We run solar farms in dry, dusty country, and we operate and repair our own machines.
We need a cleaning robot that spans a row of panels, drives along it and brushes the glass dry.

1. Volume: 300 a year.
2. Tables: two framed 72-cell modules (1,956 x 992 x 40 mm) up the slope, with gaps of 20 mm. They are nominally 3,932 mm across and vary by site from 3,928 to 3,938. Slopes reach 30 degrees and rows 800 m.
3. Every cell must be swept, without water. Cells begin 25 mm from the table's upper and lower edges.
4. Travel at 15 m/min or more. Each day it goes out and back along a full row. There is no mains at the rows, and nobody to charge it.
5. The machine's weight may rest on a module only within 50 mm of its short edges.
6. It must stop by itself at both ends of the row, even if one end of the machine leads or the controller has failed.
7. We will fit a parking frame of your design at one end of each row. Parked there, the robot must stand a gust of 40 m/s along the row.
8. Two people carry it between rows: 45 kg at most, and no longer than 4.7 m, to suit our trailers.
9. It lives outdoors in full sun, blown sand and some rain. It must not work in the rain. We start it by hand or over the mobile network.
10. One technician changes worn brushes and tyres at the row with hand tools. The main brush may take five minutes.
11. The maker is a sheet-metal and machining shop. The volume justifies no press tools or casting dies, only small moulds.

The designer's answer:

**What the table asks of the beam**

The table is 3,932 mm across, so I make one rigid beam, 4,100 mm long and 350 wide. Carrying loops bring it to 4,240. A folding beam would pack shorter, but the trailer doesn't need that, and a hinge would sit where drive and brush must pass.

I size with 40 kg, or 392 N. On a 30 degree slope 196 N pulls down the table and 340 N presses on the glass. Two bearers lift 196 N each.

The weight may rest only near the modules' short edges. That gives three places for wheels: the lower edge, the joint in the middle and the upper edge. Six 100 mm wheels stand there, four at the ends and two at the middle on the far side. A free-running 50 mm wheel carries the near side at the joint. The worst tread reaches 43 mm in from the upper edge. Over a 20 mm gap a large wheel dips only 1 mm, and the small one 2.

The downhill pull goes to two 104 mm acetal wheels that roll on the table's upper edge. The lower pair runs 10 mm clear. Up to five 2 mm shims behind each upper wheel's holder suit the beam to the range of tables.

**Keeping four metres square**

A motor at each end would save the shaft, but then squareness depends on two controllers and on grip. I use one motor and a line shaft, two aluminium tubes of 18 x 15 mm. With half of the 11 N m peak going up the shaft, it twists 5,500 x 3,620 / (26,000 x 5,336) = 0.14 rad. That is 7 mm at the tread, which is harmless.

At each end a gearbox joins the far and near wheels through three idlers. An odd number keeps both turning the same way. A chain would do it too, but it needs tension and hates sand. The idlers are acetal and run on steel pins. A near wheel that takes a quarter of the peak puts 2.75 / 0.027 = 102 N on a tooth 12 mm wide, about 15 MPa.

The 60 W motor gives 0.19 N m at 3,000 rpm. Through 25:1 and 24 to 36 teeth, at 77% efficiency, that is 5.5 N m, or 110 N at the treads. Brush drag takes at most 3 / 0.065 = 46 N and rolling about 12 N. The rest is for edge wheels, strip brushes and steps. The shaft turns at 80 rpm, which is 25 m/min, and I run it at 18.

A beam whose end is held will skew, and its edge wheels would wedge at about 2 degrees. A gyro cuts the drive at 1.2 degrees, when one end leads by 82 mm. Should that fail, an upper wheel's mount has to take 930 N. The lower screw of its holder then sees 930 x 130 x 22 / (22² + 8²) = 4.9 kN, or 240 MPa in an M6. The cleats that join the gear plate to the spines may bend past yield, so a wedged beam can be damaged.

**Reaching every cell**

The roller is 130 mm across and pressed 3 mm on the glass. In the middle of the body it would leave 50 mm to each spine, and the battery is 100 wide. So the roller lies 65 mm to the near side, with control box and line shaft beside it.

One roller of 3.6 m on a 40 mm tube would sag 12 mm under its own 46 N. Two lengths of 1,800 sag 0.7 mm each. They leave 64 mm unswept at the middle, inside the 71 mm between the two modules' cells.

Gears and wheels keep the roller off the outermost cells. A short strip brush at each end sweeps these, overlapping the roller. Roller and strips can be let down 12 mm as they wear. A second 60 W motor with 21:1 in all turns the roller at 143 rpm with 3 N m.

**Ends of the row, and storms**

Either end may lead, so each end of the beam has two sprung arms with a wheel on the glass. When a wheel runs off the edge, its arm opens a normally closed switch. The lower and upper switch of a side lie in series in that direction's run signal, which also lifts the brake. The controller has no part in it.

At 23 m/min the robot covers 19 mm in 50 ms of delay. The brake gives 0.3 x 37.5 = 11 N m, or 225 N, but the treads hold less. The free near wheel bears about 5/8 of its side's 170 N and can't brake, which leaves 340 - 106 = 234 N on the driven wheels. At an assumed grip of 0.6 they hold 140 N, and stop 40 kg in another 21 mm. From the full 25 m/min it takes 46 mm in all. At least 50 mm is left at either end.

A gust of 40 m/s is 980 Pa. On 4.1 x 0.196 m, with a drag factor a little over 1.1, it pushes with 890 N. The brake can't hold that. A 10 mm solenoid bolt therefore drops into a ratchet on the parking frame whenever the robot stands there. Its load acts 8.25 mm out, which bends it to 75 MPa. Three hooks under the module frames catch the beam if it lifts.

**Power and leads**

Out and back is 1,600 m, 89 minutes at 18 m/min. At full load the motors then give 43 + 60 W. At about 80% efficiency, and with 16 W for brake, storm lock and radio, that takes 215 Wh of the battery's 240. A docking contact would need a supply at each row, so a 60 W solar panel forms the lid over the electronics and puts the charge back in about 3.6 hours of full sun, before losses.

Leads from outside come in by keyed round plugs or slit grommets. Those from the upper end lie in clips on the far spine. The brush motor's lead has a loose turn, because that motor moves down with the brush.

**Making 300 a year**

Covers are 5052 sheet, laser-cut and folded. The spines are sawn 40 x 20 x 1.5 tube, drilled in a jig. Cross plates are 8 mm 6061 laser blanks, with bearing seats and threads added afterwards. Gear cases are milled, since dies are ruled out. Steel gears are hobbed. Only the polyurethane tyres need moulds. I buy motors, panel, battery, drivers, brush segments, bearings and seals.

The lower gearbox is built on its plate first. Spines, line shaft, middle plate and upper gearbox follow, then brushes, covers and electronics. The end wheels go on near the end, before only the lower edge wheels, so they also come off without opening a gearbox: each slides down its shaft and out sideways.

**Check against the brief**

- *Table range:* met, with two to five shims. On the widest table the upper tread reaches 49 mm in, still inside 50.
- *Every cell:* met up the slope on the nominal table, with only 1.5 mm to spare at the middle, plus 3 mm of tuft spread. Missed on the narrowest table with a worn roller, which leaves about 1 mm at the edge of one row of cells. Two shims left in there set the beam 4 mm further down the slope and bring back the 1.5 mm. There I also set the parking frame's ratchet 4 mm further down, as the bolt would otherwise lose half its grip. Missed too at the row's open end. The robot stops there with its middle about 150 mm from the edge, so the roller leaves some 65 mm unswept, and the lower strip brush 300 mm. Run-out rails of 400 mm must cure that, as the lower end may also lag by 82. They are a second frame, and the buyer, who offered to fit one, has yet to agree.
- *15 m/min:* met, 18.
- *Daily trip and charging:* not shown, as a battery aged to 80% holds only 192 Wh. The draw has to be measured and the battery sized to it; charging is to be tested with a dusty panel.
- *Stopping at both ends:* not sure yet: 46 mm of 50 from full speed at a grip of 0.6, but 51 at 0.5. The travel motor's driver must itself be capped at 18 m/min, which takes 41 even at 0.3; to be tested on dusty frames.
- *Gust when parked:* bolt met at 75 MPa, as 420 steel yields at about 345 even when soft. Held near mid-length, the beam bends sideways with 890 / 4.1 x 2.15² / 2 = 502 N m, or 218 MPa in two bare spines that yield at about 215. What plates and covers carry has to be worked out; the whole lock is to be tested.
- *Mass:* my budget is 35 kg and the pieces add up to about 40. Met against 45, to be weighed.
- *Length:* met, 4,240 mm of 4,700.
- *Sun, sand and rain:* seals, gaskets and a breather drain are fitted; to be tested. A rain sensor, a start button and a mobile radio meet the other needs.
- *Brush change:* two hand-pulled pins a length, on the parking frame, where there is room below for the roller to drop; five minutes to be timed. On a roller that has been let down, the pin beside the small near wheel is turned obliquely upward before it is pulled. Strip brushes: met, each comes down with its holder on two clamp screws, once that end is propped.
- *Tyre change:* met for the four end wheels, the lower edge wheels and the sensor wheels, with that end of the beam propped up, and for the small near wheel, which one screw frees once the beam is propped and the roller's upper length is out; missed for the two driven ones in the middle. For those the line shaft comes apart in the workshop. These must be split wheels, screwed together round the shaft. Their hubs have only 6.5 mm of metal round it, so room for the screws has to be worked out; how the seams in their treads last has to be tested.

My largest doubt is the near side, which has no driven wheel at mid-length. Held at its ends alone, a bare spine under half the weight would sag 5 x 196 x 3,889³ / (384 x 70,000 x 34,900) = 61 mm. Hood and housing can't be trusted with that, as the two covers part 1.1 m up the beam. So the middle plate also carries a free-running near wheel at the joint, which cuts the sag to 61 / 16 = 4 mm. I still measure the first beam before anything else. Outside the roller this wheel would run off the row's end before the robot stops, so it is a third 50 mm guide wheel, between the roller's two lengths. On the plate's upper side 32 mm is free, less 3 of tuft spread, and the wheel with its screw takes 27. The roller's pins turn 9 mm clear of its tread even when the roller is let down all the way.

Some other limits remain. Caught away from its parking frame, the robot holds only to about 16 m/s, where the wind's push reaches the 140 N that its treads hold. A stronger gust could push it off the open end, so the run-out rails must end in buffers, whose load has to be worked out. These must lift out, because the hooks let the robot on and off the row only at that end. A gust of 40 m/s could drive it along the row at up to 40 - 16 = 24 m/s, too fast for any buffer. So the controller refuses a start from afar when gusts above 15 m/s are forecast, and a label by the start button tells whoever starts it by hand to leave it parked then. At a grip of 0.5 it would hold only to 14.5, so the 15 must be set anew from the grip test. Against a squall that no forecast shows, a clamp on the module frames has to be worked out. Protection from wedging rests on the gyro, so the cleats must be thickened until they hold a wedged beam without yielding. The hooks reach 54 mm below the glass, so off the row it stands on trestles. As the roller can be started from afar, one flush red button wouldn't do. A latching emergency stop stands near the lower end and another on the upper end plate, in series, each on a yellow label. Their mushroom heads are 30 mm across, since one of 40 would meet the open lid. Releasing a stop starts nothing.

**What the model still lacks**

The split wheels, the buffered rails, the thicker cleats, the clamp against squalls and the travel driver's speed cap aren't in the model that follows yet. All of them hold up its release.

design.py (build123d, millimetres) builds the pieces and their assembly, and ends with product, the parts list, where each made piece names the folder of its shop programs. Its other words: bodies: what moves as one, the first standing still; joins: how the copies of a body hold; joints: a tree, each at 0 in the pose drawn; stops: copies that meet at the end of a range; couples: gears, screws, belts and cables; followers: pushed along until they touch; springs: their two ends; cables: drawn only; order: each copy with the way it comes from, and how far; show: about six seconds of the product at work; yearly: how many are made in a year; spec: the ratings, loads, sizes and flows of such a product; drives: what moves each axis. Part 1 of 5:

FILE: design.py
"""Row-spanning dry-brush solar panel cleaning robot, on a stretch of the array that it cleans.

x runs up the slope from the lower end face, y along the row, and heights count from the glass.
"""

import math

from build123d import *


# The array: six modules of a row that is tilted by up to 30 degrees, drawn level
GLASS = 100  # glass above the floor
MODULE_L, MODULE_W, MODULE_T, MODULE_GAP = 1956, 992, 40, 20
MODULE_CELL, MODULE_CELL_PITCH = 156, 159
ARRAY_LOW = 55
ARRAY_MID = ARRAY_LOW + MODULE_L + MODULE_GAP / 2
ARRAY_TOP = ARRAY_LOW + 2 * MODULE_L + MODULE_GAP
ROW_START, ROW_MODULES = -1340, 3
ROW_END = ROW_START + ROW_MODULES * (MODULE_W + MODULE_GAP) - MODULE_GAP
PURLIN_W, PURLIN_IN = 40, 430
PARK_L, BUFFER_T, BUFFER_H = 486, 8, 60  # parking frame at the far end of the row, with a buffer in each wheel track
PARK_RAILS = ((ARRAY_LOW, 100), (ARRAY_MID - 26, 56), (ARRAY_TOP - 127, 127))  # lower edge and width
BUFFERS = ((ARRAY_LOW, 32), PARK_RAILS[1], (ARRAY_TOP - 41, 41))
RAIL_END, RAIL_DROP = 124, 28  # beyond the parked robot's middle: the far sensors trip 50 before the buffers, and the robot stops in 40

# Body
LENGTH, WIDTH = 4100, 350
SKIRT = 118  # lower edge of housing and hood
SHEET, BEND_R = 1.5, 1.5
DECK = 154  # top of the housing
HOUSING_L = 1121
HOOD_X = HOUSING_L + 1
HOOD_T, HOOD_TOP, HOOD_FLAT, HOOD_SLOPE, HOOD_KNEE_R = 1, 196, 270, 50, 24
HOOD_EDGE_R = 8  # inside the top edges
HOOD_TAB_L, HOOD_TAB_W, HOOD_SCREW_Y, HOOD_SLOT, HOOD_TAP = 24, 22, 163, (7.5, 5), 10  # four tabs under the support plates
HOOD_PLAY, HOOD_SHIFT = 1.5, 25  # it is set on from above, so far up the slope, and slid down
RELIEF_W, END_PLAY, BAND_PLAY = 2, 0.3, 1  # beside a folded tab; round the lower end plate; inside the band
DECK_LIP_W, DECK_LIP_H = 220, 18  # stiffens the deck's upper edge under the lid's gasket, and sheds the hood's water
BAND_W, BAND_SLOPE, BAND_DROP = 28, 16, 2
BAND_SCREW_YS = (-75, -25, 25, 75)
BOW_FLANGE, BOW_TOP_W, BOW_FOOT_W = 24, 190, 280
BAND_SCREW_X = HOOD_X + BAND_W / 2
LOOP_L, LOOP_W, LOOP_H, LOOP_WALL, LOOP_EDGE_R = 70, 55, 22, 11, 3
LOOP_Y, LOOP_Z = 87, 146
LOOP_LEG = (LOOP_W - LOOP_WALL) / 2
LOOP_TAP = 14
ANTENNA_SIZE, ANTENNA_Z, STUD_D = (50, 30, 12), 135, 10  # antenna and rain sensor have M10 x 1 studs
BUTTON_XS, BUTTON_Z = (92, 167), 137
BUTTON_D, BUTTON_HEAD, BUTTON_HEAD_H, BUTTON_RING, BUTTON_CAP, BUTTON_TRAVEL = 22, 25, 2.2, 21, 14, 3
BUTTON_DEPTH, BUTTON_TAB = 18, 5
STOP_HEAD, STOP_HEAD_H, STOP_NECK = 30, 11, 7  # mushroom heads of the emergency stops; 40 across would meet the open lid

# Lid: the framed charging panel
PANEL_X, PANEL_L, PANEL_H, PANEL_Z = 1, 1120, 35, DECK + 2
PANEL_RIM, PANEL_LIP, PANEL_GLASS, PANEL_FLANGE = 9, 1.2, 4, 14
CELL_ROWS, CELL_PITCH, CELL_L, CELL_W, CELL_START, CELL_T = 32, 33.5, 31, 157, 13, 0.3
RIBBON_ROWS, RIBBON_SIZE, MITRE_SEAM = (0, 8, 16, 24), (16, 6), 0.4  # ribbons between the two columns of cells; seams in the frame's corners
CORNER_SCREW_D, CORNER_SCREW_H, CORNER_SCREW_KEY = 6, 1.2, 2.5  # heads on the frame's corners
JUNCTION_X, JUNCTION_Y, JUNCTION_SIZE = 640, -60, (50, 40, 12)
HINGE_L, HINGE_W, HINGE_T, HINGE_KNUCKLE, HINGE_PIN, HINGE_KNUCKLES = 125, 56, 2, 7, 4, 5
HINGE_XS = (272, 886)
HINGE_Z, HINGE_ROW, HINGE_HOLES = (DECK + PANEL_Z) / 2, 17, (-48, -20, 20, 48)
LID_OPEN, HINGE_LUG = 100, 8
LID_GASKET_W, LID_GASKET_IN, FOAM_T, FOAM_GAP = 6, 5, 3, PANEL_Z - DECK  # foam as cut and as squeezed
LANYARD_X, LANYARD_Z, LANYARD_LOOP, EYE_T, EYE_L = 330, 173, 228, 1, 18
LOCK_X, LOCK_Y = PANEL_X + PANEL_L / 2, 146  # worked from below
LOCK_D, LOCK_FLATS, LOCK_L, LOCK_PLUG, LOCK_SQUARE, LOCK_CAM, LOCK_LAP = 16, 13.5, 8, 11, 7, 24, 9
CAM_ROOT, CAM_T, CAM_W, CAM_RAMP, CAM_TAP = -LOCK_L - 0.2, 3, 12, (4.5, 1.6), 8.5

# Frame
SPINE_W, SPINE_H, SPINE_WALL, SPINE_Y, SPINE_PLAY = 20, 40, 1.5, 125, 0.4
SPINE_TOP = DECK - SHEET
SPINE_Z = SPINE_TOP - SPINE_H / 2
SPINE_IN, SPINE_OUT = SPINE_Y - SPINE_W / 2, SPINE_Y + SPINE_W / 2
PLATE_T, PLATE_R, PLATE_Y, PLATE_FOOT = 8, 4, 143, 17
CLEAT_LEG, CLEAT_T, CLEAT_L, CLEAT_Z = 30, 5, 30, 135
CLEAT_SCREW, CLEAT_RIVET, CLEAT_ROWS = 16, 20, (-8, 8)
LONG_LEG, LONG_RIVETS = 100, (CLEAT_RIVET, 88)  # gear plates and lower end plate pass the wheels' moments into the spines
GEAR_PLATES = (124, 4013)  # the faces that the gear cases close on
SUPPORT_PLATES = (2015, 3879)  # the upper one also carries two end sensors, and leaves the upper wheels room to come off
MIDDLE = SUPPORT_PLATES[0] + PLATE_T / 2
UPPER_END = LENGTH - PLATE_T
CLEAT_FACES = (*SUPPORT_PLATES, UPPER_END)
LONG_FACES = ((GEAR_PLATES[0] + PLATE_T, 1, -1), (GEAR_PLATES[1], -1, -1), (PLATE_T, 1, 1))  # x, way, and the spines' inner (-1) or outer (1) side
CLEAT_HOLES = [(side * (SPINE_OUT + CLEAT_SCREW), CLEAT_Z) for side in (-1, 1)]
LONG_HOLES = [(side * (SPINE_IN - CLEAT_SCREW), CLEAT_Z + z) for side in (-1, 1) for z in CLEAT_ROWS]
END_HOLES = [(y, CLEAT_Z + z) for y, _ in CLEAT_HOLES for z in CLEAT_ROWS]
END_EAR = (45, 116)  # the lower end plate reaches down to guide wheels and hook between these
PLATE_WINDOWS = (((36, 156), 128, 52), ((-70, 169), 60, 26), ((26, 80), 110, 72))  # middle, width and height
SENSOR_WINDOW = ((38, 83), 86, 66)  # in place of the last, beside a strip holder
END_POCKET, END_POCKET_DEPTH, END_POCKET_R = ((54, 125), (54, 158), (152, 158), (129, 186)), 5.5, 6.5  # lightens the upper end plate; its right half
DECK_SCREW_XS = (60, 420, 735, 1050)
CABLE_CLIP_XS, UNDER_CLIP_XS = range(1360, 3700, 450), (1300, 1700)  # on the far spine's inner side, and under it
CABLE_CLIP, CABLE_CLIP_BORE, CABLE_CLIP_PITCH = (10, 18, 8), 5.2, 8

# Fasteners: machine screws are stainless and set with thread-locker, which also seals those that enter a gear case
PITCH = {3: 0.5, 4: 0.7, 5: 0.8, 6: 1}  # ISO 261 coarse
CLEAR = {3: 3.4, 4: 4.5, 5: 5.5, 6: 6.6}  # ISO 273 medium
RIVET_D, RIVET_HOLE = 4, 4.2
TAPPING_PILOT = 3.3  # for ST 4.2
CLINCH_HOLE, STANDOFF_D, STANDOFF_L = 5.4, 4.2, 8
GROMMET_HOLE, GROMMET_BORE, GROMMET_D, GROMMET_BEAD, GROMMET_FLANGE = 16, 4, 20, 17.6, 2  # the holes pass the leads' plugs
SOCKET_D, SOCKET_IN, SOCKET_FLANGE, SOCKET_OUT, LEAD_PLUG_D, LEAD_PLUG_L = 16, 8, 4, 8, 20, 30  # M16 circular connectors
RAIN_SOCKET_D, RAIN_SOCKET_L, RAIN_PLUG_D, RAIN_PLUG_L = 8, 7, 10, 28  # M8 circular connector
KEY, KEY_DEPTH, KEY_HUB = 5, 3, 2.3  # DIN 6885 A
CLIP_GROOVE, CLIP_SLOT, CLIP_T = 14.3, 1.1, 1  # DIN 471 15 x 1
BORE_GROOVE, BORE_SLOT, BORE_CLIP_T = 27.2, 1.3, 1.2  # DIN 472 26 x 1.2
E_GROOVE, E_SLOT, E_T = 5, 0.9, 0.7  # DIN 6799 5
WASHER_T = {4: 0.8, 6: 1.6}  # ISO 7089
WIDE_WASHERS = {3: (9, 3.2, 0.8), 4: (12, 4.3, 1)}  # ISO 7093: outside, bore, thickness
SINKS = {5: 11.4, 6: 13.6}  # for ISO 10642
LEAD_IN = 0.5
BEARINGS = {"6902": (15, 28, 7, 19.2), "6002": (15, 32, 9, 20.4), "6000": (10, 26, 8, 15.1)}  # bore, outside, width, inner ring
# All bearings are 2RS. Their shaft seats are j5, drawn at nominal size
SEATS = {name: BEARINGS[name][1] - tight for name, tight in (("6902", 0.02), ("6000", 0.01))}  # N7 and M7
FREE_SEATS = {name: BEARINGS[name][1] + 0.02 for name in ("6902", "6002")}  # H7: a case slides by hand over the bearings on its shafts
PLASTIC_SEAT = BEARINGS["6000"][1] - 0.08
SEAT_D, SEAT_L, SEAT_LIP = SEATS["6902"], BEARINGS["6902"][2], 24

# Gears
MODULE, GEAR_Z, PINION_Z, GEAR_W, GEAR_BOSS, BACKLASH = 1.5, 36, 24, 12, 2, 0.12
GEAR_HOLES, GEAR_HOLE_D, GEAR_HOLE_R = 6, 9, 16.5  # lightening holes
GEAR_STEP = MODULE * GEAR_Z
PINION_STEP = MODULE * (GEAR_Z + PINION_Z) / 2
PINION_LEAN = 25  # from upright over the line shaft
SHAFT_D, COLLAR_D, SLIP, SHAFT_FLOAT = 15, 19, 0.03, 0.3
IDLER_L, IDLER_BORE, IDLER_BACKLASH, IDLER_PIN_D, IDLER_PIN_L = 16, 10.1, 0.2, 10, 28  # acetal, running in grease on steel pins
PIN_SEAT, PIN_SOCKET = (IDLER_PIN_D - 0.02, 7), (IDLER_PIN_D + 0.1, 5)  # blind: tight in the plate, clear in the case

# Gear cases
GASKET_T, GASKET_GAP = 0.5, 0.4  # as cut and as squeezed
CASE_R, CASE_ROOM_R, CASE_T, CASE_ROOM = 33, 30, 22, 16
PINION_CASE_R, PINION_ROOM_R = 28, 22
CASE_BOSS_D, CASE_BOSS_H, CASE_LIP_D = 40, 12, 18
SEAL_D, SEAL_W, SEAL_SEAT = 26, 7, 8  # DIN 3760 15 x 26 x 7; it passes keyway and grooves on a fitting sleeve
CASE_FLOOR = GASKET_GAP + CASE_ROOM  # from the plate
CASE_SCREW_OFF = 26

# Motors
MOTOR_D, MOTOR_HEAD_L, MOTOR_L, MOTOR_PILOT_D, MOTOR_PILOT_H, MOTOR_PCD, MOTOR_TAP = 52, 60, 120, 28, 3, 42, 10
MOTOR_SHAFT_D, MOTOR_SHAFT_L, MOTOR_KEY, MOTOR_KEY_HUB, MOTOR_GROOVE = 12, 25, 4, 1.8, 11.5
RELIEF_D, RELIEF_DEPTH = 18, 2  # in a case's floor, under the motor's shaft
BRAKE_L = 35  # behind the travel motor; its 0.3 N m make 11 at the wheels

# Walking wheels and line shaft
WHEEL_D, WHEEL_W, TYRE_T, TYRE_CROWN, TYRE_EDGE_R = 100, 30, 8, 0.5, 2.5
AXLE_Y, AXLE_Z = 2 * GEAR_STEP, WHEEL_D / 2
HUB_L, HUB_BOSS_D, HUB_RIM, HUB_WEB, HUB_KEY_L = 32, 28, 3, 4, 20
WHEEL_OFF = 54  # middle of an end wheel from its gear plate
MIDDLE_WHEEL_OFF = 23.5  # from the middle of the support plate
SHAFT_END = 3  # beyond a hub
LINE_D, LINE_L, LINE_XS, LINE_PIN_D, LINE_PIN_IN, LINE_GRIP, LINE_PLAY = 18, 1810, (165, 2063), 5, 14, 28, 0.2
LINE_SLOT = (11, 5.2)  # in the lower shaft and the coupling: each tube may be 3 long or short, and grow in the sun
COUPLING_D, COUPLING_HEAD, COUPLING_FLAT, COUPLING_HOLE = 22, 15, 10, 5.1  # its M5 screw passes both walls, and is threaded into the upper shaft
SPIGOT_L, COUPLING_BORE_L, COUPLING_SLIDE = 10, 11, 46  # its screw out, the coupling slides into the line tube, and the upper far wheel comes off
MIDDLE_COLLAR = (18, 2.4)
KEEPER_R = 17  # two washers lap over the middle bearing's outer ring, and keep it against its lip
PARKED = ROW_END + MODULE_GAP + PARK_L - BUFFER_T - AXLE_Y - WHEEL_D / 2  # against the buffers; the brushes hang free
IDLERS = [(k * GEAR_STEP, AXLE_Z) for k in (-1, 0, 1)]
AXLES = [(-AXLE_Y, AXLE_Z), (AXLE_Y, AXLE_Z)]
TRAVEL_MOTOR = (AXLE_Y - PINION_STEP * math.sin(math.radians(PINION_LEAN)), AXLE_Z + PINION_STEP * math.cos(math.radians(PINION_LEAN)))
CASE_SCREWS = [(k * GEAR_STEP, AXLE_Z + side * CASE_SCREW_OFF) for side in (-1, 1) for k in (-1.5, -0.5, 0.5, 1.5)][:-1]

# Brush
BRUSH_D, BRUSH_Y, BRUSH_Z = 130, -65, 62
BRUSH_WEAR = 12
SLEEVE_L, SLEEVE_D, SLEEVE_TWIST, TUFT_ROOT, TUFT_TIP = 180, 48, 120, 5, 16
TUFT_PITCH, TUFT_RING = 10, 6  # each ring stands in the gaps of the last, so their tracks overlap by 5, and by 2 when worn
SLEEVE_COUNT = 10
BRUSH_L = SLEEVE_COUNT * SLEEVE_L
SLEEVE_PLAY, SLEEVE_GAP = 0.2, 1  # on the tube, and to the next sleeve: each may be 0.5 long or short
SLEEVE_SCREW, SLEEVE_SPOT = 95, (9, 0.5)  # each sleeve is driven and located by a screw of its own, between two tufts
BRUSH_TUBE_D, BRUSH_TUBE_WALL, BRUSH_XS = 40, 1.5, (191, 2055)
PLUG_SHANK, PLUG_COLLAR, PLUG_NOSE_D, PLUG_NOSE_L, PLUG_BORE, PLUG_WEB, PLUG_PRESS = 22, 2, 30, 16, 28, 4, 0.04
PLUG_COLLAR_D = BRUSH_TUBE_D - 0.1  # it stands half under the last sleeve, which slides off over it
BRUSH_TUBE_L = BRUSH_L - 2 * PLUG_COLLAR
BRUSH_TUBE_HOLES = [k * SLEEVE_L + SLEEVE_SCREW - PLUG_COLLAR for k in range(SLEEVE_COUNT)]
TONGUE_T, TONGUE_L, TONGUE_PLAY, BRUSH_PIN_D, BRUSH_PIN_HOLE = 8, 16, 0.2, 6, 6.1
TONGUE_SLOT = 7.4  # lets the brush grow in the sun
PLUG_PIN = PLUG_COLLAR + PLUG_NOSE_L / 2  # from the last sleeve's end
TONGUE_PIN = PLUG_NOSE_L / 2 + 1  # from the tongue's root
BRUSH_CASE_T, CARRIER_T, COVER_TAP = 25, 9, 10
BRUSH_CASE_X = GEAR_PLATES[0] + PLATE_T
BRUSH_COVER_X = BRUSH_CASE_X + BRUSH_CASE_T + GASKET_GAP
BRUSH_SHAFTS = [(0, 0), (GEAR_STEP, 0), (GEAR_STEP + PINION_STEP, 0)]  # spindle, idler and motor, from the brush's axis
BRUSH_CASE_SCREWS = [(u, side * CASE_SCREW_OFF) for u in (GEAR_STEP / 2, 1.5 * GEAR_STEP - 1) for side in (-1, 1)]
CASE_UP, CARRIER_UP, CLAMP_SLOT, CLAMP_EDGE = 44, 76, 6.5, 11  # clamp screws over the brush's axis; the carriers' stand clear of the bristles
CASE_CLAMPS, CARRIER_CLAMPS = (0, 60), (-14, 14)
CARRIER_BOSS_D = 36

# Strip brushes: they sweep the bottom and top cells, where wheels and gears leave the roller no room, and are let down as far as the roller
STRIP_YS, STRIP_Z, STRIP_PRESS = (152, 46), 27, 3
STRIP_ENDS, STRIP_W, STRIP_BACK, STRIP_FILL, STRIP_FLARE = (-43, 77), 10, 8, 6, 17  # the ends count from the face that the holder lies on
STRIP_SCREWS, STRIP_PLAY = (22, 42), 0.5
STRIP_TOP = STRIP_Z + STRIP_BACK
STRIP_CLAMPS, STRIP_CLAMP_Z = (-75, -63), 45  # the first from the strip
STRIP_HOLDER_T, STRIP_HOLDER_W, STRIP_HOLDER_EDGE, STRIP_HOLDER_ARM = 2, 26, 6, 20

# Storm lock: a sprung bolt that the controller draws back with the brake, and that drops into a ratchet on the parking frame
BOLT_PLATE, BOLT_Y, BOLT_Z = 1930, 135, 85
BOLT_PLATE_YS, BOLT_PLATE_ZS, BOLT_PLATE_FOOT = (108, 160), (70, 100, 159), 30
SOLENOID_D, SOLENOID_L, SOLENOID_NOSE_D, SOLENOID_NOSE_L, SOLENOID_PITCH, SOLENOID_TAIL = 30, 55, 16, 7.5, 1.5, 5
BOLT_D, BOLT_L, BOLT_STROKE = 10, 28, 12
CATCH_GAP, CATCH_T, CATCH_ZS, CATCH_LEAD = 4, 22, (72, 108), (40, 18)  # its tapered tip guides the bolt plate
CATCH_TEETH, CATCH_PITCH, CATCH_DEPTH, CATCH_RAMP, CATCH_PLAY = 4, 26, 9, 13, 1  # they take the bolt from 79 before the buffers

# Edge wheels and hooks
POST_Y, POST_D, POST_TOP, POST_NECK_D, POST_NECK_L = 100, 18, 62, 14, 4
POST_OFFS = (12, 14)  # lower and upper, from the holders' flats; the lower wheels run 10 clear of the table
POST_BORE = (12, 50)
SHIM_T, SHIM_SIZE, SHIMS = 2, (28, 72), 2  # none to five behind each upper holder suit the edge wheels to tables from 3928 to 3938
POST_XS = (PLATE_T + POST_OFFS[0], GEAR_PLATES[1] + PLATE_T + SHIMS * SHIM_T + POST_OFFS[1])
SUPPORT_D, SUPPORT_BOSS_D, SUPPORT_WALL, SUPPORT_EDGE = 104, 40, 6, 2  # hard and slippery, so that they slide across the frame at a step
HOLDER_D, HOLDER_FOOT_D, HOLDER_FOOT, HOLDER_CONE, HOLDER_TOP = 40, 28, 18, (34, 52), 112
HOLDER_SEAM = (1.3, 0.6)  # width and depth, above the cone
HOLDER_BORE_L, HOLDER_SCREW_ZS, HOLDER_SEAT, HOLDER_SINK = 60, (90, 104), 23, 11
HOLDER_TAP_ZS, HOLDER_TAP = (88, 104), 14  # the lower holders are screwed on from outside, and come off for a wheel change
HOLDER_CLAMP_Z, HOLDER_TOP_CLAMP_Z = 26, 58
GUIDE_D, GUIDE_W, EDGE_WHEEL_TOP, EDGE_LIP_D = 50, 20, -3, 22
EDGE_BEARING = BEARINGS["6000"][2]  # one lies on each side of a wheel's middle
GUIDE_LIFT = 1  # a guide wheel's bearings sit so much higher in its narrow hub, which leaves a land under their circlip
POST_SHOULDER = EDGE_WHEEL_TOP - GUIDE_W / 2 + EDGE_BEARING
POST_STUB_L, POST_TAP = 15.8, 12
NEAR_WHEEL_OFF, NEAR_WHEEL_Y = 15, -118  # a third guide wheel, upright, carries the near side at the joint; its middle counts from the support plate
HOOK_Y, HOOK_W, HOOK_T, HOOK_TOE, HOOK_CLEAR, HOOK_TOP = 30, 25, 4, 60, 10, 114
LOWER_HOOK_Y = 60

# End sensors: a pair at each end of the beam, since either end may lead by 82 before the skew cut-out stops the robot
SENSOR_PLATES = (GEAR_PLATES[0], SUPPORT_PLATES[1])
SENSOR_OFF, SENSOR_Y, SENSOR_Z, SENSOR_ARM = -4, 130, 95, 110  # the first from its plate
SENSOR_D, SENSOR_W, SENSOR_HUB_L, SENSOR_EDGE_R = 70, 22, 26, 7
SENSOR_SLOPE = math.degrees(math.asin((SENSOR_Z - SENSOR_D / 2) / SENSOR_ARM))
SENSOR_DROP, SENSOR_REACH = 15, 15
ARM_W, ARM_T, ARM_BACK, ARM_EAR_R, ARM_WEB, ARM_L = 36, 2, 13, 8, (15, 55), 60
FORK_W, FORK_EAR_R, FORK_WEB = 31, 6.5, (33, 70)
ARM_SCREW, ARM_SLOT = 46, 4.2
ARM_RELIEF = 1  # between a bend and the ear beside it
SENSOR_LIFT = SENSOR_SLOPE + math.degrees(math.acos((PLATE_Y - SENSOR_Y) / math.hypot(ARM_WEB[0], ARM_BACK)) - math.atan2(ARM_BACK, ARM_WEB[0]))
PIN_D, PIN_HEAD_D, PIN_HEAD_H, PIN_TIP, PIN_PLAY, PIN_FLOAT = 6, 10, 2, 2.5, 0.05, 0.6
SLEEVE_SEAT_D, SLEEVE_ARBOR_D, SLEEVE_PRESS = 10, 12, 0.04
SPRING_WIRE, SPRING_R, SPRING_PITCH, SPRING_COILS, SPRING_OFF, SPRING_PRELOAD = 1.2, 7.5, 1.8, 5, -11, 60
SWITCH_L, SWITCH_H, SWITCH_T, SWITCH_HOLES = 27.8, 15.9, 10.3, ((-11.1, 5.15), (11.1, -5.15))  # V3 microswitch
SWITCH_HINGE, SWITCH_LEVER, SWITCH_TILT, SWITCH_SWING = (-11.5, 8.2), 26, 10.5, 11.9
# Over the lower hole the lever's tip stands free at 19, trips at 15.2 +/- 1.2, and is at 13.8 with the arm on its stop.
# Each switch is swung about its upper screw until it has 1 or more of overtravel, and clamped by the lower one, whose wide hole gives the tip 1.9 each way.
SWITCH_AT, SWITCH_LEAN, SWITCH_SET_HOLE = (29, -12.8), 3, 6.6  # upper screw, along and across the dropped arm; lean toward the arm
STOP_PIN_D, STOP_PIN_ALONG = 5, 18
STOP_PIN_HOLE = STOP_PIN_D - 0.02
SWITCH_EAR = (155, 62, 76)  # a plate with switches is this wide up to the first height, and narrows to the second

# Control box
BOX_X, BOX_L, BOX_Y, BOX_W, BOX_FLOOR, BOX_FLANGE, BOX_PLAY = 735, 730, 58, 107, 64, 22, 2
BOX_SCREW_YS = (2 * BOX_Y - SPINE_Y, SPINE_Y)
BOX_SOCKETS = ((-1, 86, 112), (-1, 28, 95), (-1, 56, 128), (1, 22, 118), (1, 54, 118), (1, 86, 118))  # end, y, z: travel motor, brush motor, far switch, rain sensor, upper switches, storm lock
SLACK_R = 24  # one loose turn in the brush motor's lead lets the brush down
DRAIN_X = 388  # at the box's low end
DRIVER_XS, CHARGER_X, RADIO_X, UNIT_HOLES, UNIT_FOOT = (432, 510), 740, 805, 82, 2
DRIVER_SIZE, CHARGER_SIZE, RADIO_SIZE, PLUG_H = (55, 70, 22), (56, 70, 20), (44, 70, 16), 6
UNIT_PLUGS = (-22, 0, 22)
BATTERY_X, BATTERY_SIZE, BATTERY_SOCKET = 965, (170, 100, 78), (-62, -2)
STRAP_Y, STRAP_W, STRAP_FOOT, STRAP_SCREW, PAD_SIZE = 87, 22, 28, 103, (60, 20)
STRAP_H, STRAP_L = BATTERY_SIZE[2] + FOAM_GAP, BATTERY_SIZE[0] + 2 * FOAM_GAP
THUMB_NECK = 93  # brings the strap's screws up above the deck
BOARD_X, BOARD_L, BOARD_W, BOARD_T, BOARD_HOLE_IN, BOARD_PLUG_H = 625, 130, 90, 1.6, 5, 7
BOARD_HOLES = [(a * (BOARD_L / 2 - BOARD_HOLE_IN), b * (BOARD_W / 2 - BOARD_HOLE_IN)) for a in (-1, 1) for b in (-1, 1)]
BOARD_PLUGS = {
    "battery": (45, 36), "charger": (29, 36), "travel power": (-45, 36), "brush power": (-29, 36),
    "travel signals": (-58, 12), "brush signals": (-58, -12), "radio": (58, -12), "brake": (-38, 6), "storm lock": (-23, 6), "upper switches": (58, 12),
    "power button": (-44, -38), "start button": (-27, -38), "near switch": (-11, -38), "far switch": (3, -38), "rain sensor": (44, -38),
}
DECK_GROMMETS = ((66, -150), (200, -150), (250, -150), (60, 0))  # power button, start button, near switch, antenna
RAIN_X, RAIN_Y, RAIN_SIZE, RAIN_STUD_L = 4050, -70, (46, 34, 10), 8

UP, DOWN = (Align.CENTER, Align.CENTER, Align.MIN), (Align.CENTER, Align.CENTER, Align.MAX)
SIDES = (-1, 1)


# ---------------------------------------------------------------- places


def level(x=0, y=0, z=0):
    return Location((x, y, z + GLASS))


def facing(x, y, z, way, x_dir=None):
    """A place whose own z points the given way."""
    return Location(Plane((x, y, z + GLASS), x_dir=x_dir, z_dir=way))


def across(x, y=0, z=0, turn=0, way=1):
    """A place on a cross-section of the beam: own x along the row, own z up the slope."""
    return facing(x, y, z, (way, 0, 0), (0, 1, 0)) * Rot(0, 0, turn)


def on_arm(plate, side, drop=0):
    """The pivot of a sensor arm: own x along the arm, own z out of its back."""
    return level(plate + SENSOR_OFF, side * SENSOR_Y, SENSOR_Z) * Rot(0, 0, 90 * side) * Rot(0, SENSOR_SLOPE + drop, 0)


def under_arm(side, along, out):
    """y and z of a point that is given along and across the dropped arm."""
    point = (on_arm(0, side, SENSOR_DROP) * Pos(along, 0, out)).position
    return point.Y, point.Z - GLASS


def on_switch(plate, side):
    y, z = under_arm(side, *SWITCH_AT)
    screw = level(plate + PLATE_T + SWITCH_T / 2, y, z) * Rot(0, 0, 90 * side) * Rot(0, SENSOR_SLOPE + SENSOR_DROP - SWITCH_LEAN, 0) * Rot(90, 0, 0)
    return screw * Pos(*SWITCH_HOLES[0]).inverse()


def switch_holes(k):
    """y and z of the upper (0) or lower (1) screw of the near and the far switch."""
    points = [(on_switch(0, side) * Pos(*SWITCH_HOLES[k])).position for side in SIDES]
    return [(point.Y, point.Z - GLASS) for point in points]


def on_cleat(x, way, side, wall):
    """The corner between a plate's face and a spine's outer (wall 1) or inner (wall -1) side."""
    return facing(x, side * (SPINE_Y + wall * SPINE_W / 2), CLEAT_Z, (0, 0, way * side * wall), (way, 0, 0))


def on_wall(x, z):
    """The near wall of housing and lid: own x up, own z toward the viewer."""
    return facing(x, -WIDTH / 2, z, (0, -1, 0), (0, 0, 1))


def motor_holes(centre):
    return [(centre[0] + a * MOTOR_PCD / math.sqrt(8), centre[1] + b * MOTOR_PCD / math.sqrt(8)) for a in SIDES for b in SIDES]


SWITCH_SCREWS, SWITCH_CLAMPS = switch_holes(0), switch_holes(1)
STRIP_CLAMP_HOLES = [[(y + u, STRIP_CLAMP_Z) for u in STRIP_CLAMPS] for y in STRIP_YS]
STOP_PINS = [under_arm(side, STOP_PIN_ALONG, -ARM_EAR_R - STOP_PIN_D / 2) for side in SIDES]
SENSOR_PIVOTS = [(side * SENSOR_Y, SENSOR_Z) for side in SIDES]
HOLDER_HOLES = [(side * POST_Y, z) for side in SIDES for z in HOLDER_SCREW_ZS]
LOWER_HOLDER_HOLES = [(side * POST_Y, z) for side in SIDES for z in HOLDER_TAP_ZS]
HOOK_HOLES = [(side * HOOK_Y, z) for side in SIDES for z in HOLDER_SCREW_ZS]
LOWER_HOOK_HOLES = [(LOWER_HOOK_Y, z) for z in HOLDER_SCREW_ZS]
LOOP_HOLES = [(side * LOOP_Y + leg * LOOP_LEG, LOOP_Z) for side in SIDES for leg in SIDES]
CASE_CLAMP_HOLES = [(BRUSH_Y + u, BRUSH_Z + CASE_UP) for u in CASE_CLAMPS]
CARRIER_CLAMP_HOLES = [(BRUSH_Y + u, BRUSH_Z + CARRIER_UP) for u in CARRIER_CLAMPS]
KEEPER_HOLES = [(AXLE_Y, AXLE_Z + side * KEEPER_R) for side in SIDES]
UNIT_XS = (*DRIVER_XS, CHARGER_X, RADIO_X)
UNIT_SCREWS = [(x, BOX_Y + side * UNIT_HOLES / 2) for x in UNIT_XS for side in SIDES]
STRAP_SCREWS = [(BATTERY_X + side * STRAP_SCREW, STRAP_Y) for side in SIDES]
BOX_SCREWS = [(x, y) for x in DECK_SCREW_XS[1:] for y in BOX_SCREW_YS]
DECK_SCREWS = [(x, -SPINE_Y) for x in DECK_SCREW_XS] + [(DECK_SCREW_XS[0], SPINE_Y)]
LANYARD_SCREW = (LANYARD_X, SPINE_Y)


# ---------------------------------------------------------------- shared features


def mirrored(half):
    """The whole outline from its right half, which runs upward."""
    return [*half, *[(-u, v) for u, v in reversed(half)]]


def rounded(sketch, radii):
    """The sketch with its corners rounded: {corner: radius}."""
    with BuildSketch() as outline:
        add(sketch)
        for (u, v), r in radii.items():
            fillet(outline.vertices().sort_by_distance((u, v, 0))[0], r)
    return outline.sketch


def folded(points, t, radii):
    """Section of a folded strip whose thickness lies to the left of the points; radii are inside each bend."""
    corners = [Vector(p) for p in points]
    ways = [(b - a).normalized() for a, b in zip(corners, corners[1:])]
    lefts = [Vector(-w.Y, w.X) for w in ways]
    others = [p + (a + b) * (t / (1 + a.dot(b))) for p, a, b in zip(corners, lefts[:1] + lefts, lefts + lefts[-1:])]
    with BuildSketch() as section:
        with BuildLine():
            Polyline(*corners, *reversed(others), close=True)
        make_face()
    bends = {}
    for p, q, a, b, r in zip(corners[1:], others[1:], ways, ways[1:], radii):
        left_turn = a.cross(b).Z > 0
        bends[p.X, p.Y], bends[q.X, q.Y] = (r + t, r) if left_turn else (r, r + t)
    return rounded(section.sketch, bends)


def turned(profile):
    """Half section (radius, z), ready to revolve about z."""
    with BuildSketch(Plane.XZ) as half:
        with BuildLine():
            Polyline(*profile, close=True)
        make_face()
    return half.sketch


def tapped_hole(d, depth):
    """A blind thread down from z = 0, with its core drilled three pitches deeper."""
    core, floor = (d - PITCH[d]) / 2, -depth - 3 * PITCH[d]
    with BuildPart() as hole:
        revolve(turned([(0, 0), (d / 2, 0), (d / 2, -depth), (core, -depth), (core, floor), (0, floor - 0.6 * core)]), Axis.Z)
    return hole.part


def seat(*steps):
    """A stepped bore down from z = 0, each step as diameter and depth, with a lead-in at its mouth."""
    profile, top = [(0, 0), (steps[0][0] / 2 + LEAD_IN, 0)], LEAD_IN
    for d, depth in steps:
        profile += [(d / 2, -top), (d / 2, -depth)]
        top = depth
    with BuildPart() as bore:
        revolve(turned([*profile, (0, -top)]), Axis.Z)
    return bore.part


def ring(outside, bore, length, edge=0):
    with BuildPart() as part:
        Cylinder(outside / 2, length, align=UP)
        if edge:
            chamfer(part.edges().filter_by(GeomType.CIRCLE), edge)
        Hole(bore / 2)
    return part.part


def hood_half(inset=0):
    """Lower edge, knee and top corner of the hood's right half, moved in by inset."""
    slope = math.radians(HOOD_SLOPE)
    y, flat, top = WIDTH / 2 - inset, HOOD_FLAT / 2 - inset * math.tan(slope / 2), HOOD_TOP - inset
    return [(y, SKIRT + min(inset, HOOD_T)), (y, top - (y - flat) * math.tan(slope)), (flat, top)]


def lobes(centres, radii, blend):
    """Overlapping circles with the cusps between them blended."""
    with BuildSketch() as outline:
        for centre, r in zip(centres, radii):
            with Locations(centre):
                Circle(r)
        cusps = [v for v in outline.vertices() if sum(abs(math.dist((v.X, v.Y), c) - r) < 1e-3 for c, r in zip(centres, radii)) > 1]
        fillet(cusps, blend)
    return outline.sketch


def teeth(count, backlash):
    """Involute teeth, 20 degrees, with one tooth on +x."""
    pitch_r, pressure = MODULE * count / 2, math.radians(20)
    base, root, tip = pitch_r * math.cos(pressure), pitch_r - 1.25 * MODULE, pitch_r + MODULE
    involute = lambda r: math.tan(a := math.acos(min(base / r, 1))) - a
    half = lambda r: (math.pi * MODULE / 2 - backlash) / (2 * pitch_r) + involute(pitch_r) - involute(r)
    flank = [root + (tip - root) * k / 5 for k in range(6)]
    polar = lambda r, a: (r * math.cos(a), r * math.sin(a))
    step = 2 * math.pi / count
    with BuildLine() as tooth:
        Spline(*[polar(r, -half(r)) for r in flank])
        RadiusArc(polar(tip, -half(tip)), polar(tip, half(tip)), -tip)
        Spline(*[polar(r, half(r)) for r in reversed(flank)])
        RadiusArc(polar(root, half(root)), polar(root, step - half(root)), -root)
    return Face(Wire([edge.rotate(Axis.Z, 360 * k / count) for k in range(count) for edge in tooth.edges()]))


# ---------------------------------------------------------------- covers


def make_hood():
    radii, root = (HOOD_KNEE_R, HOOD_EDGE_R), BEND_R + HOOD_T + 1
    tab = folded([(WIDTH / 2 - HOOD_TAB_W, SKIRT), (WIDTH / 2, SKIRT), (WIDTH / 2, SKIRT + root)], HOOD_T, [BEND_R])
    tab_xs = [x + PLATE_T / 2 - HOOD_X for x in SUPPORT_PLATES]
    with BuildPart() as hood:
        extrude(Plane.YZ * folded(mirrored(hood_half()), HOOD_T, radii + radii[::-1]), LENGTH - HOOD_X, dir=(1, 0, 0))
        with Locations(*[(x, 0, SKIRT) for x in tab_xs]):
            Box(HOOD_TAB_L + 2 * RELIEF_W, 2 * WIDTH, 2 * root, mode=Mode.SUBTRACT)
        for x in tab_xs:
            for side in SIDES:
                extrude(Plane((x, 0, 0), (0, side, 0), (side, 0, 0)) * tab, HOOD_TAB_L / 2, both=True)
        with BuildSketch(Plane.XY.offset(HOOD_TOP)):
            with Locations(*[(BAND_SCREW_X - HOOD_X, y) for y in BAND_SCREW_YS]):
                Circle(CLEAR[4] / 2)
            with Locations((RAIN_X - HOOD_X, RAIN_Y)):
                Circle(STUD_D / 2 + 0.25)
        extrude(amount=-HOOD_T, mode=Mode.SUBTRACT)
        with BuildSketch(Plane.XY.offset(SKIRT)):
            with Locations(*[(x, side * HOOD_SCREW_Y) for x in tab_xs for side in SIDES]):
                SlotOverall(*HOOD_SLOT, rotation=90)
        extrude(amount=HOOD_T, mode=Mode.SUBTRACT)
    return hood.part


def make_housing():
    root = SHEET + BEND_R + 1.5
    with BuildPart() as housing:
        extrude(Plane.YZ * folded(mirrored([(WIDTH / 2, SKIRT), (WIDTH / 2, DECK)]), SHEET, (BEND_R, BEND_R)), HOUSING_L, dir=(1, 0, 0))
        with Locations((HOUSING_L, 0, DECK)):
            Box(2 * root, DECK_LIP_W + 2 * RELIEF_W, 2 * SHEET, mode=Mode.SUBTRACT)
        extrude(Plane.XZ * folded([(HOUSING_L, DECK - DECK_LIP_H), (HOUSING_L, DECK), (HOUSING_L - root, DECK)], SHEET, [BEND_R]), DECK_LIP_W / 2, both=True)
        with BuildSketch(Plane.XY.offset(DECK)):
            with Locations((BOX_X, BOX_Y)):
                RectangleRounded(BOX_L + BOX_PLAY, BOX_W + 2 * BOX_PLAY, BEND_R)
            with Locations(*DECK_SCREWS, *BOX_SCREWS[1::2], LANYARD_SCREW):
                Circle(CLEAR[4] / 2)
            with Locations(*BOX_SCREWS[::2]):
                Circle(TAPPING_PILOT / 2)
            with Locations(*DECK_GROMMETS):
                Circle(GROMMET_HOLE / 2)
        extrude(amount=-SHEET, mode=Mode.SUBTRACT)
        with BuildSketch(Plane.XY.offset(DECK)):
            with Locations((LOCK_X, LOCK_Y)):
                Circle(LOCK_D / 2 + 0.1)
                Rectangle(LOCK_FLATS + 0.2, 2 * LOCK_D, mode=Mode.INTERSECT)
        extrude(amount=-SHEET, mode=Mode.SUBTRACT)
        with BuildSketch(Plane.XZ.offset(WIDTH / 2)):
            with Locations(*[(x, BUTTON_Z) for x in BUTTON_XS]):
                Circle(BUTTON_D / 2 + 0.1)
            with Locations(*[(x + u, HINGE_Z - HINGE_ROW) for x in HINGE_XS for u in HINGE_HOLES]):
                Circle(RIVET_HOLE / 2)
        extrude(amount=-SHEET, mode=Mode.SUBTRACT)
    return housing.part


def make_band():
    y, top = WIDTH / 2 + BAND_PLAY + SHEET, HOOD_TOP + SHEET
    knee = top - (y - HOOD_FLAT / 2) * math.tan(math.radians(BAND_SLOPE))
    with BuildPart() as band:
        extrude(Plane.YZ * folded(mirrored([(y, SKIRT - BAND_DROP), (y, knee), (HOOD_FLAT / 2, top)]), SHEET, [BEND_R] * 4), BAND_W, dir=(1, 0, 0))
        with Locations(*[(BAND_W / 2, v, top) for v in BAND_SCREW_YS]):
            Hole(CLEAR[4] / 2, SHEET)
    return band.part


def make_bow():
    """Closes the hood's lower end and carries it on the spines."""
    top, bend = HOOD_TOP - HOOD_T, SHEET + BEND_R
    low, high = SPINE_TOP + bend + 1, top - bend - 1
    edge = lambda z: HOOD_FLAT / 2 + (HOOD_TOP - z) / math.tan(math.radians(HOOD_SLOPE)) - bend
    with BuildPart() as bow:
        with BuildSketch(Plane.YZ):
            Polygon(*mirrored([(edge(low), low), (edge(high), high)]), align=None)
        extrude(amount=SHEET)
        extrude(Plane.XZ * folded([(0, low), (0, SPINE_TOP), (BOW_FLANGE, SPINE_TOP)], SHEET, [BEND_R]), BOW_FOOT_W / 2, both=True)
        extrude(Plane.XZ * folded([(BOW_FLANGE, top), (0, top), (0, high)], SHEET, [BEND_R]), BOW_TOP_W / 2, both=True)
        with Locations(*[(BAND_W / 2, y, top) for y in BAND_SCREW_YS]):
            Hole(CLINCH_HOLE / 2, SHEET)
        with Locations(*[(BAND_W / 2, side * SPINE_Y, SPINE_TOP + SHEET) for side in SIDES]):
            Hole(RIVET_HOLE / 2, SHEET)
    return bow.part


def loop_outline():
    with BuildSketch() as outline:
        SlotOverall(2 * LOOP_L, LOOP_W)
        SlotOverall(2 * (LOOP_L - LOOP_WALL), LOOP_W - 2 * LOOP_WALL, mode=Mode.SUBTRACT)
        split(bisect_by=Plane.YZ)
    return outline.sketch


def make_loop():
    with BuildPart() as loop:
        extrude(loop_outline(), LOOP_H / 2, both=True)
        rims = loop.edges().group_by(Axis.Z)
        fillet([edge for edge in rims[0] + rims[-1] if edge.center().X > 1], LOOP_EDGE_R)
        with Locations(*[Location((0, side * LOOP_LEG, 0), (0, -90, 0)) for side in SIDES]):
            add(tapped_hole(5, LOOP_TAP), mode=Mode.SUBTRACT)
    return loop.part


def make_lid_gasket():
    with BuildPart() as gasket:
        with BuildSketch():
            RectangleRounded(PANEL_L - 2 * LID_GASKET_IN, WIDTH - 2 * (SHEET + BEND_R), 3)
            RectangleRounded(PANEL_L - 2 * (LID_GASKET_IN + LID_GASKET_W), WIDTH - 2 * (SHEET + BEND_R + LID_GASKET_W), 3, mode=Mode.SUBTRACT)
        extrude(amount=FOAM_T)
    return gasket.part


def make_control_box():
    """Hangs through the deck beside the brush; its corners are sealed after folding."""
    bend, high = SHEET + BEND_R, DECK - BOX_FLOOR
    half = [(BOX_W / 2 + BOX_FLANGE, high), (BOX_W / 2, high), (BOX_W / 2, 0)]
    with BuildPart() as box:
        extrude(Plane.YZ * folded([(-u, v) for u, v in half] + half[::-1], SHEET, [BEND_R] * 4), BOX_L / 2 - bend - 1, both=True)
        ends = [(-BOX_L / 2, high), (-BOX_L / 2, 0), (BOX_L / 2, 0), (BOX_L / 2, high)]
        extrude(Plane.XZ * folded(ends, SHEET, [BEND_R] * 2), BOX_W / 2 - bend - 1, both=True)
        with Locations(*[(0, side * (BOX_W - SHEET) / 2, high / 2) for side in SIDES]):
            Box(BOX_L, SHEET, high - 2 * (bend + 1))
        with Locations(*[(side * (BOX_L - SHEET) / 2, 0, (high + bend + 1) / 2) for side in SIDES]):
            Box(SHEET, BOX_W - 2 * SHEET - 0.6, high - bend - 1)
        with Locations(*[(x - BOX_X, y - BOX_Y, high + SHEET) for x, y in BOX_SCREWS]):
            Hole(CLEAR[4] / 2, SHEET)
        with Locations(*[(x - BOX_X, y - BOX_Y, SHEET) for x, y in UNIT_SCREWS + STRAP_SCREWS]):
            Hole(CLINCH_HOLE / 2, SHEET)
        with Locations(*[(BOARD_X + u - BOX_X, v, SHEET) for u, v in BOARD_HOLES]):
            Hole(STANDOFF_D / 2, SHEET)
        with Locations(*[Location((end * BOX_L / 2, y - BOX_Y, z - BOX_FLOOR), (0, 90 * end, 0)) for end, y, z in BOX_SOCKETS], Pos(DRAIN_X - BOX_X, 0, SHEET)):
            Hole(SOCKET_D / 2 + 0.1, SHEET)
    return box.part


def make_battery_strap():
    x, top = STRAP_L / 2, STRAP_H
    half = [(x + STRAP_FOOT, 0), (x, 0), (x, top)]
    with BuildPart() as strap:
        extrude(Plane.XZ * folded([(-u, v) for u, v in half] + half[::-1], SHEET, [BEND_R] * 4), STRAP_W / 2, both=True)
        with Locations(*[(side * STRAP_SCREW, 0, SHEET) for side in SIDES]):
            Hole(CLEAR[4] / 2, SHEET)
    return strap.part


def make_battery_pad():
    """Four line the strap and two the box: they grip the battery, and take up its tolerance."""
    with BuildPart() as pad:
        with BuildSketch():
            RectangleRounded(*PAD_SIZE, 3)
        extrude(amount=FOAM_T)
    return pad.part


def make_main_board():
    with BuildPart() as board:
        with BuildSketch():
            Rectangle(BOARD_L, BOARD_W)
            with Locations(*BOARD_HOLES):
                Circle(1.6, mode=Mode.SUBTRACT)
        extrude(amount=BOARD_T)
    return board.part


# ---------------------------------------------------------------- frame


def spine_holes(side):
    """Mouth, way in and diameter of each hole in a spine."""
    top = [(x, TAPPING_PILOT) for x in DECK_SCREW_XS] + [(BAND_SCREW_X, RIVET_HOLE)]
    faces = (*CLEAT_FACES, BOLT_PLATE) if side > 0 else CLEAT_FACES
    rivets = [(x - CLEAT_RIVET, side) for x in faces] + [(x + way * along, wall * side) for x, way, wall in LONG_FACES for along in LONG_RIVETS]
    walls = [((x, wall * SPINE_W / 2, CLEAT_Z - SPINE_Z + z), (0, -wall, 0), RIVET_HOLE) for x, wall in rivets for z in CLEAT_ROWS]
    if side > 0:
        top += [(LANYARD_X, TAPPING_PILOT)]
        walls += [((x, -SPINE_W / 2, CLEAT_Z - SPINE_Z), (0, 1, 0), RIVET_HOLE) for x in CABLE_CLIP_XS]
        walls += [((x, 0, -SPINE_H / 2), (0, 0, 1), RIVET_HOLE) for x in UNDER_CLIP_XS]
    return [((x, 0, SPINE_H / 2), (0, 0, -1), d) for x, d in top] + walls

def spine(side):
    with BuildPart() as tube:
        with BuildSketch(Plane.YZ.offset(PLATE_T)):
            Rectangle(SPINE_W, SPINE_H)
            Rectangle(SPINE_W - 2 * SPINE_WALL, SPINE_H - 2 * SPINE_WALL, mode=Mode.SUBTRACT)
        extrude(amount=UPPER_END - PLATE_T)
        for mouth, way, d in spine_holes(side):
            with Locations(Plane(mouth, z_dir=way)):
                Cylinder(d / 2, SPINE_WALL, align=UP, mode=Mode.SUBTRACT)
    return tube.part


def make_near_spine():
    return spine(-1)


def make_far_spine():
    return spine(1)


def angle_cleat(leg, rivets, screws):
    """rivets: along the leg that lies on the spine; screws: heights in the leg that lies on the plate."""
    with BuildPart() as cleat:
        with BuildSketch():
            Rectangle(leg, CLEAT_T, align=Align.MIN)
            Rectangle(CLEAT_T, CLEAT_LEG, align=Align.MIN)
        extrude(amount=CLEAT_L / 2, both=True)
        with Locations(*[Location((CLEAT_T, CLEAT_SCREW, z), (0, 90, 0)) for z in screws]):
            Hole(CLEAR[6] / 2)
        with Locations(*[Location((x, CLEAT_T, z), (-90, 0, 0)) for x in rivets for z in CLEAT_ROWS]):
            Hole(RIVET_HOLE / 2)
    return cleat.part


def make_cleat():
    return angle_cleat(CLEAT_LEG, [CLEAT_RIVET], [0])


def make_long_cleat():
    return angle_cleat(LONG_LEG, LONG_RIVETS, CLEAT_ROWS)


def lower_end_blank():
    y, top, (inner, outer), foot = WIDTH / 2 - SHEET - END_PLAY, SPINE_TOP, END_EAR, HOLDER_SCREW_ZS[0] - 12
    with BuildSketch() as blank:
        Polygon(*mirrored([(inner, SKIRT), (inner, foot), (outer, foot), (outer, SKIRT), (y, SKIRT), (y, top)]), align=None)
        fillet(blank.vertices(), PLATE_R)
    return blank.sketch


def make_lower_end_plate():
    with BuildPart() as plate:
        extrude(lower_end_blank(), PLATE_T, dir=(0, 0, 1))
        with Locations(*END_HOLES, *LOWER_HOOK_HOLES):
            Hole(6 / 2)
        with Locations(*[Location((y, z, 0), (180, 0, 0)) for y, z in LOWER_HOLDER_HOLES]):
            CounterSinkHole(CLEAR[6] / 2, SINKS[6] / 2, counter_sink_angle=90)
        with Locations(*LOOP_HOLES):
            Hole(CLEAR[5] / 2)
        with Locations((0, ANTENNA_Z)):
            Hole(STUD_D / 2 + 0.25)
    return plate.part


def under_hood(lower):
    """Outline of a plate under the hood; lower: the corners of its lower edge, left to right."""
    half = hood_half(HOOD_T + HOOD_PLAY)
    with BuildSketch() as outline:
        Polygon(*lower, *mirrored(half), align=None)
    radii = {corner: PLATE_R for corner in [*lower, *mirrored(half)]}
    radii.update({(side * y, z): r - HOOD_PLAY for (y, z), r in zip(half[1:], (HOOD_KNEE_R, HOOD_EDGE_R)) for side in SIDES})
    return rounded(outline.sketch, radii)


def upper_end_blank():
    return under_hood([])


def end_pocket():
    with BuildSketch() as pocket:
        Polygon(*mirrored(END_POCKET), align=None)
        fillet(pocket.vertices(), END_POCKET_R)
    return pocket.sketch


def make_upper_end_plate():
    with BuildPart() as plate:
        extrude(upper_end_blank(), PLATE_T, dir=(0, 0, 1))
        extrude(end_pocket(), END_POCKET_DEPTH, dir=(0, 0, 1), mode=Mode.SUBTRACT)
        with Locations(*CLEAT_HOLES):
            Hole(6 / 2)
        with Locations(*LOOP_HOLES):
            Hole(CLEAR[5] / 2)
        with Locations((0, LOOP_Z)):
            Hole(BUTTON_D / 2 + 0.1)
    return plate.part


def switch_ear():
    """The right edge of a plate beside a limit switch, running upward."""
    wide, wide_to, narrow_at = SWITCH_EAR
    return [(wide, PLATE_FOOT + 15), (wide, wide_to), (PLATE_Y, narrow_at)]


def strip_notch(y):
    """Lets a strip brush pass under a plate."""
    with BuildSketch() as notch:
        with Locations((y, STRIP_TOP + STRIP_PLAY)):
            Rectangle(STRIP_W + 2 * STRIP_PLAY, STRIP_TOP, align=(Align.CENTER, Align.MAX))
    return notch.sketch


def sensor_holes(end):
    """Cutters for two pivot sleeves, stop pins and limit switches, and a strip holder, in the lower (0) or upper (1) plate, which lies on z = 0."""
    with BuildPart() as holes:
        with Locations(*[Location((y, z, 0), (180, 0, 0)) for y, z in SENSOR_PIVOTS]):
            add(seat((SLEEVE_SEAT_D, PLATE_T)))
        with Locations(*SWITCH_SCREWS):
            Cylinder(3 / 2, PLATE_T, align=UP)
        with Locations(*SWITCH_CLAMPS):
            Cylinder(SWITCH_SET_HOLE / 2, PLATE_T, align=UP)
        with Locations(*STRIP_CLAMP_HOLES[end]):
            Cylinder(4 / 2, PLATE_T, align=UP)
        with Locations(*STOP_PINS):
            Cylinder(STOP_PIN_HOLE / 2, PLATE_T, align=UP)
    return holes.part


def support_blank(sensors):
    ear, near, foot = SKIRT + HOOD_T, NEAR_WHEEL_Y - 12, PLATE_FOOT + 5
    if sensors:
        lower = mirrored([(PLATE_Y - 15, foot), *switch_ear(), (PLATE_Y, ear)])
        lower = lower[len(lower) // 2:] + lower[:len(lower) // 2]
    else:
        lower = [(-PLATE_Y, ear), (-PLATE_Y, SPINE_TOP - SPINE_H - 8), (near, BRUSH_Z), (near, PLATE_FOOT), (PLATE_Y - 8, PLATE_FOOT), (PLATE_Y, BRUSH_Z), (PLATE_Y, ear)]
    with BuildSketch() as blank:
        add(under_hood(lower))
        with Locations(*[(side * SPINE_Y, SPINE_Z) for side in SIDES]):
            Rectangle(SPINE_W + 2 * SPINE_PLAY, SPINE_H + 2 * SPINE_PLAY, mode=Mode.SUBTRACT)
        with Locations((BRUSH_Y, BRUSH_Z - BRUSH_WEAR / 2)):
            SlotCenterToCenter(BRUSH_WEAR + 1, CARRIER_BOSS_D + 0.5, rotation=90, mode=Mode.SUBTRACT)
        for middle, width, height in (*PLATE_WINDOWS[:-1], SENSOR_WINDOW) if sensors else PLATE_WINDOWS:
            with Locations(middle):
                RectangleRounded(width, height, 12, mode=Mode.SUBTRACT)
        if sensors:
            add(strip_notch(STRIP_YS[1]), mode=Mode.SUBTRACT)
            with Locations(AXLES[1]):
                Circle(SEAT_LIP / 2, mode=Mode.SUBTRACT)
    return blank.sketch


def support_plate(sensors):
    with BuildPart() as plate:
        extrude(support_blank(sensors), PLATE_T, dir=(0, 0, 1))
        with Locations(*CLEAT_HOLES, *CARRIER_CLAMP_HOLES):
            Hole(6 / 2)
        with Locations(*[Location((side * HOOD_SCREW_Y, SKIRT + HOOD_T, PLATE_T / 2), (90, 0, 0)) for side in SIDES]):
            add(tapped_hole(4, HOOD_TAP), mode=Mode.SUBTRACT)
        if sensors:
            add(sensor_holes(1), mode=Mode.SUBTRACT)
        else:
            with Locations((*AXLES[1], PLATE_T)):
                add(seat((SEAT_D, SEAT_L), (SEAT_LIP, PLATE_T)), mode=Mode.SUBTRACT)
            with Locations(*KEEPER_HOLES):
                Hole(3 / 2)
            with Locations((NEAR_WHEEL_Y, GUIDE_D / 2)):
                Hole(6 / 2)
    return plate.part


def make_support_plate():
    return support_plate(False)


def make_sensor_plate():
    return support_plate(True)


def gear_blank(sensors):
    """The spines lie in its two notches; the lower one has ears for the limit switches, and a notch for a strip brush."""
    ear, bottom, notch = SPINE_IN - CLEAT_LEG - 5, CLEAT_Z - CLEAT_L / 2, SPINE_W / 2 + SPINE_PLAY
    side = switch_ear() if sensors else [(PLATE_Y, PLATE_FOOT + 15)]
    corners = [(PLATE_Y - 15, PLATE_FOOT), *side, (PLATE_Y, bottom + 5), (SPINE_Y, bottom + 5), (SPINE_Y, SPINE_TOP), (ear, SPINE_TOP), (ear - 15, bottom)]
    with BuildSketch() as blank:
        Polygon(*mirrored(corners), align=None)
        fillet(blank.vertices(), PLATE_R)
        with Locations(*[(s * SPINE_Y, SPINE_Z + 1) for s in SIDES]):
            Rectangle(2 * notch, SPINE_H + 2, mode=Mode.SUBTRACT)
        if sensors:
            add(strip_notch(STRIP_YS[0]), mode=Mode.SUBTRACT)
    return blank.sketch
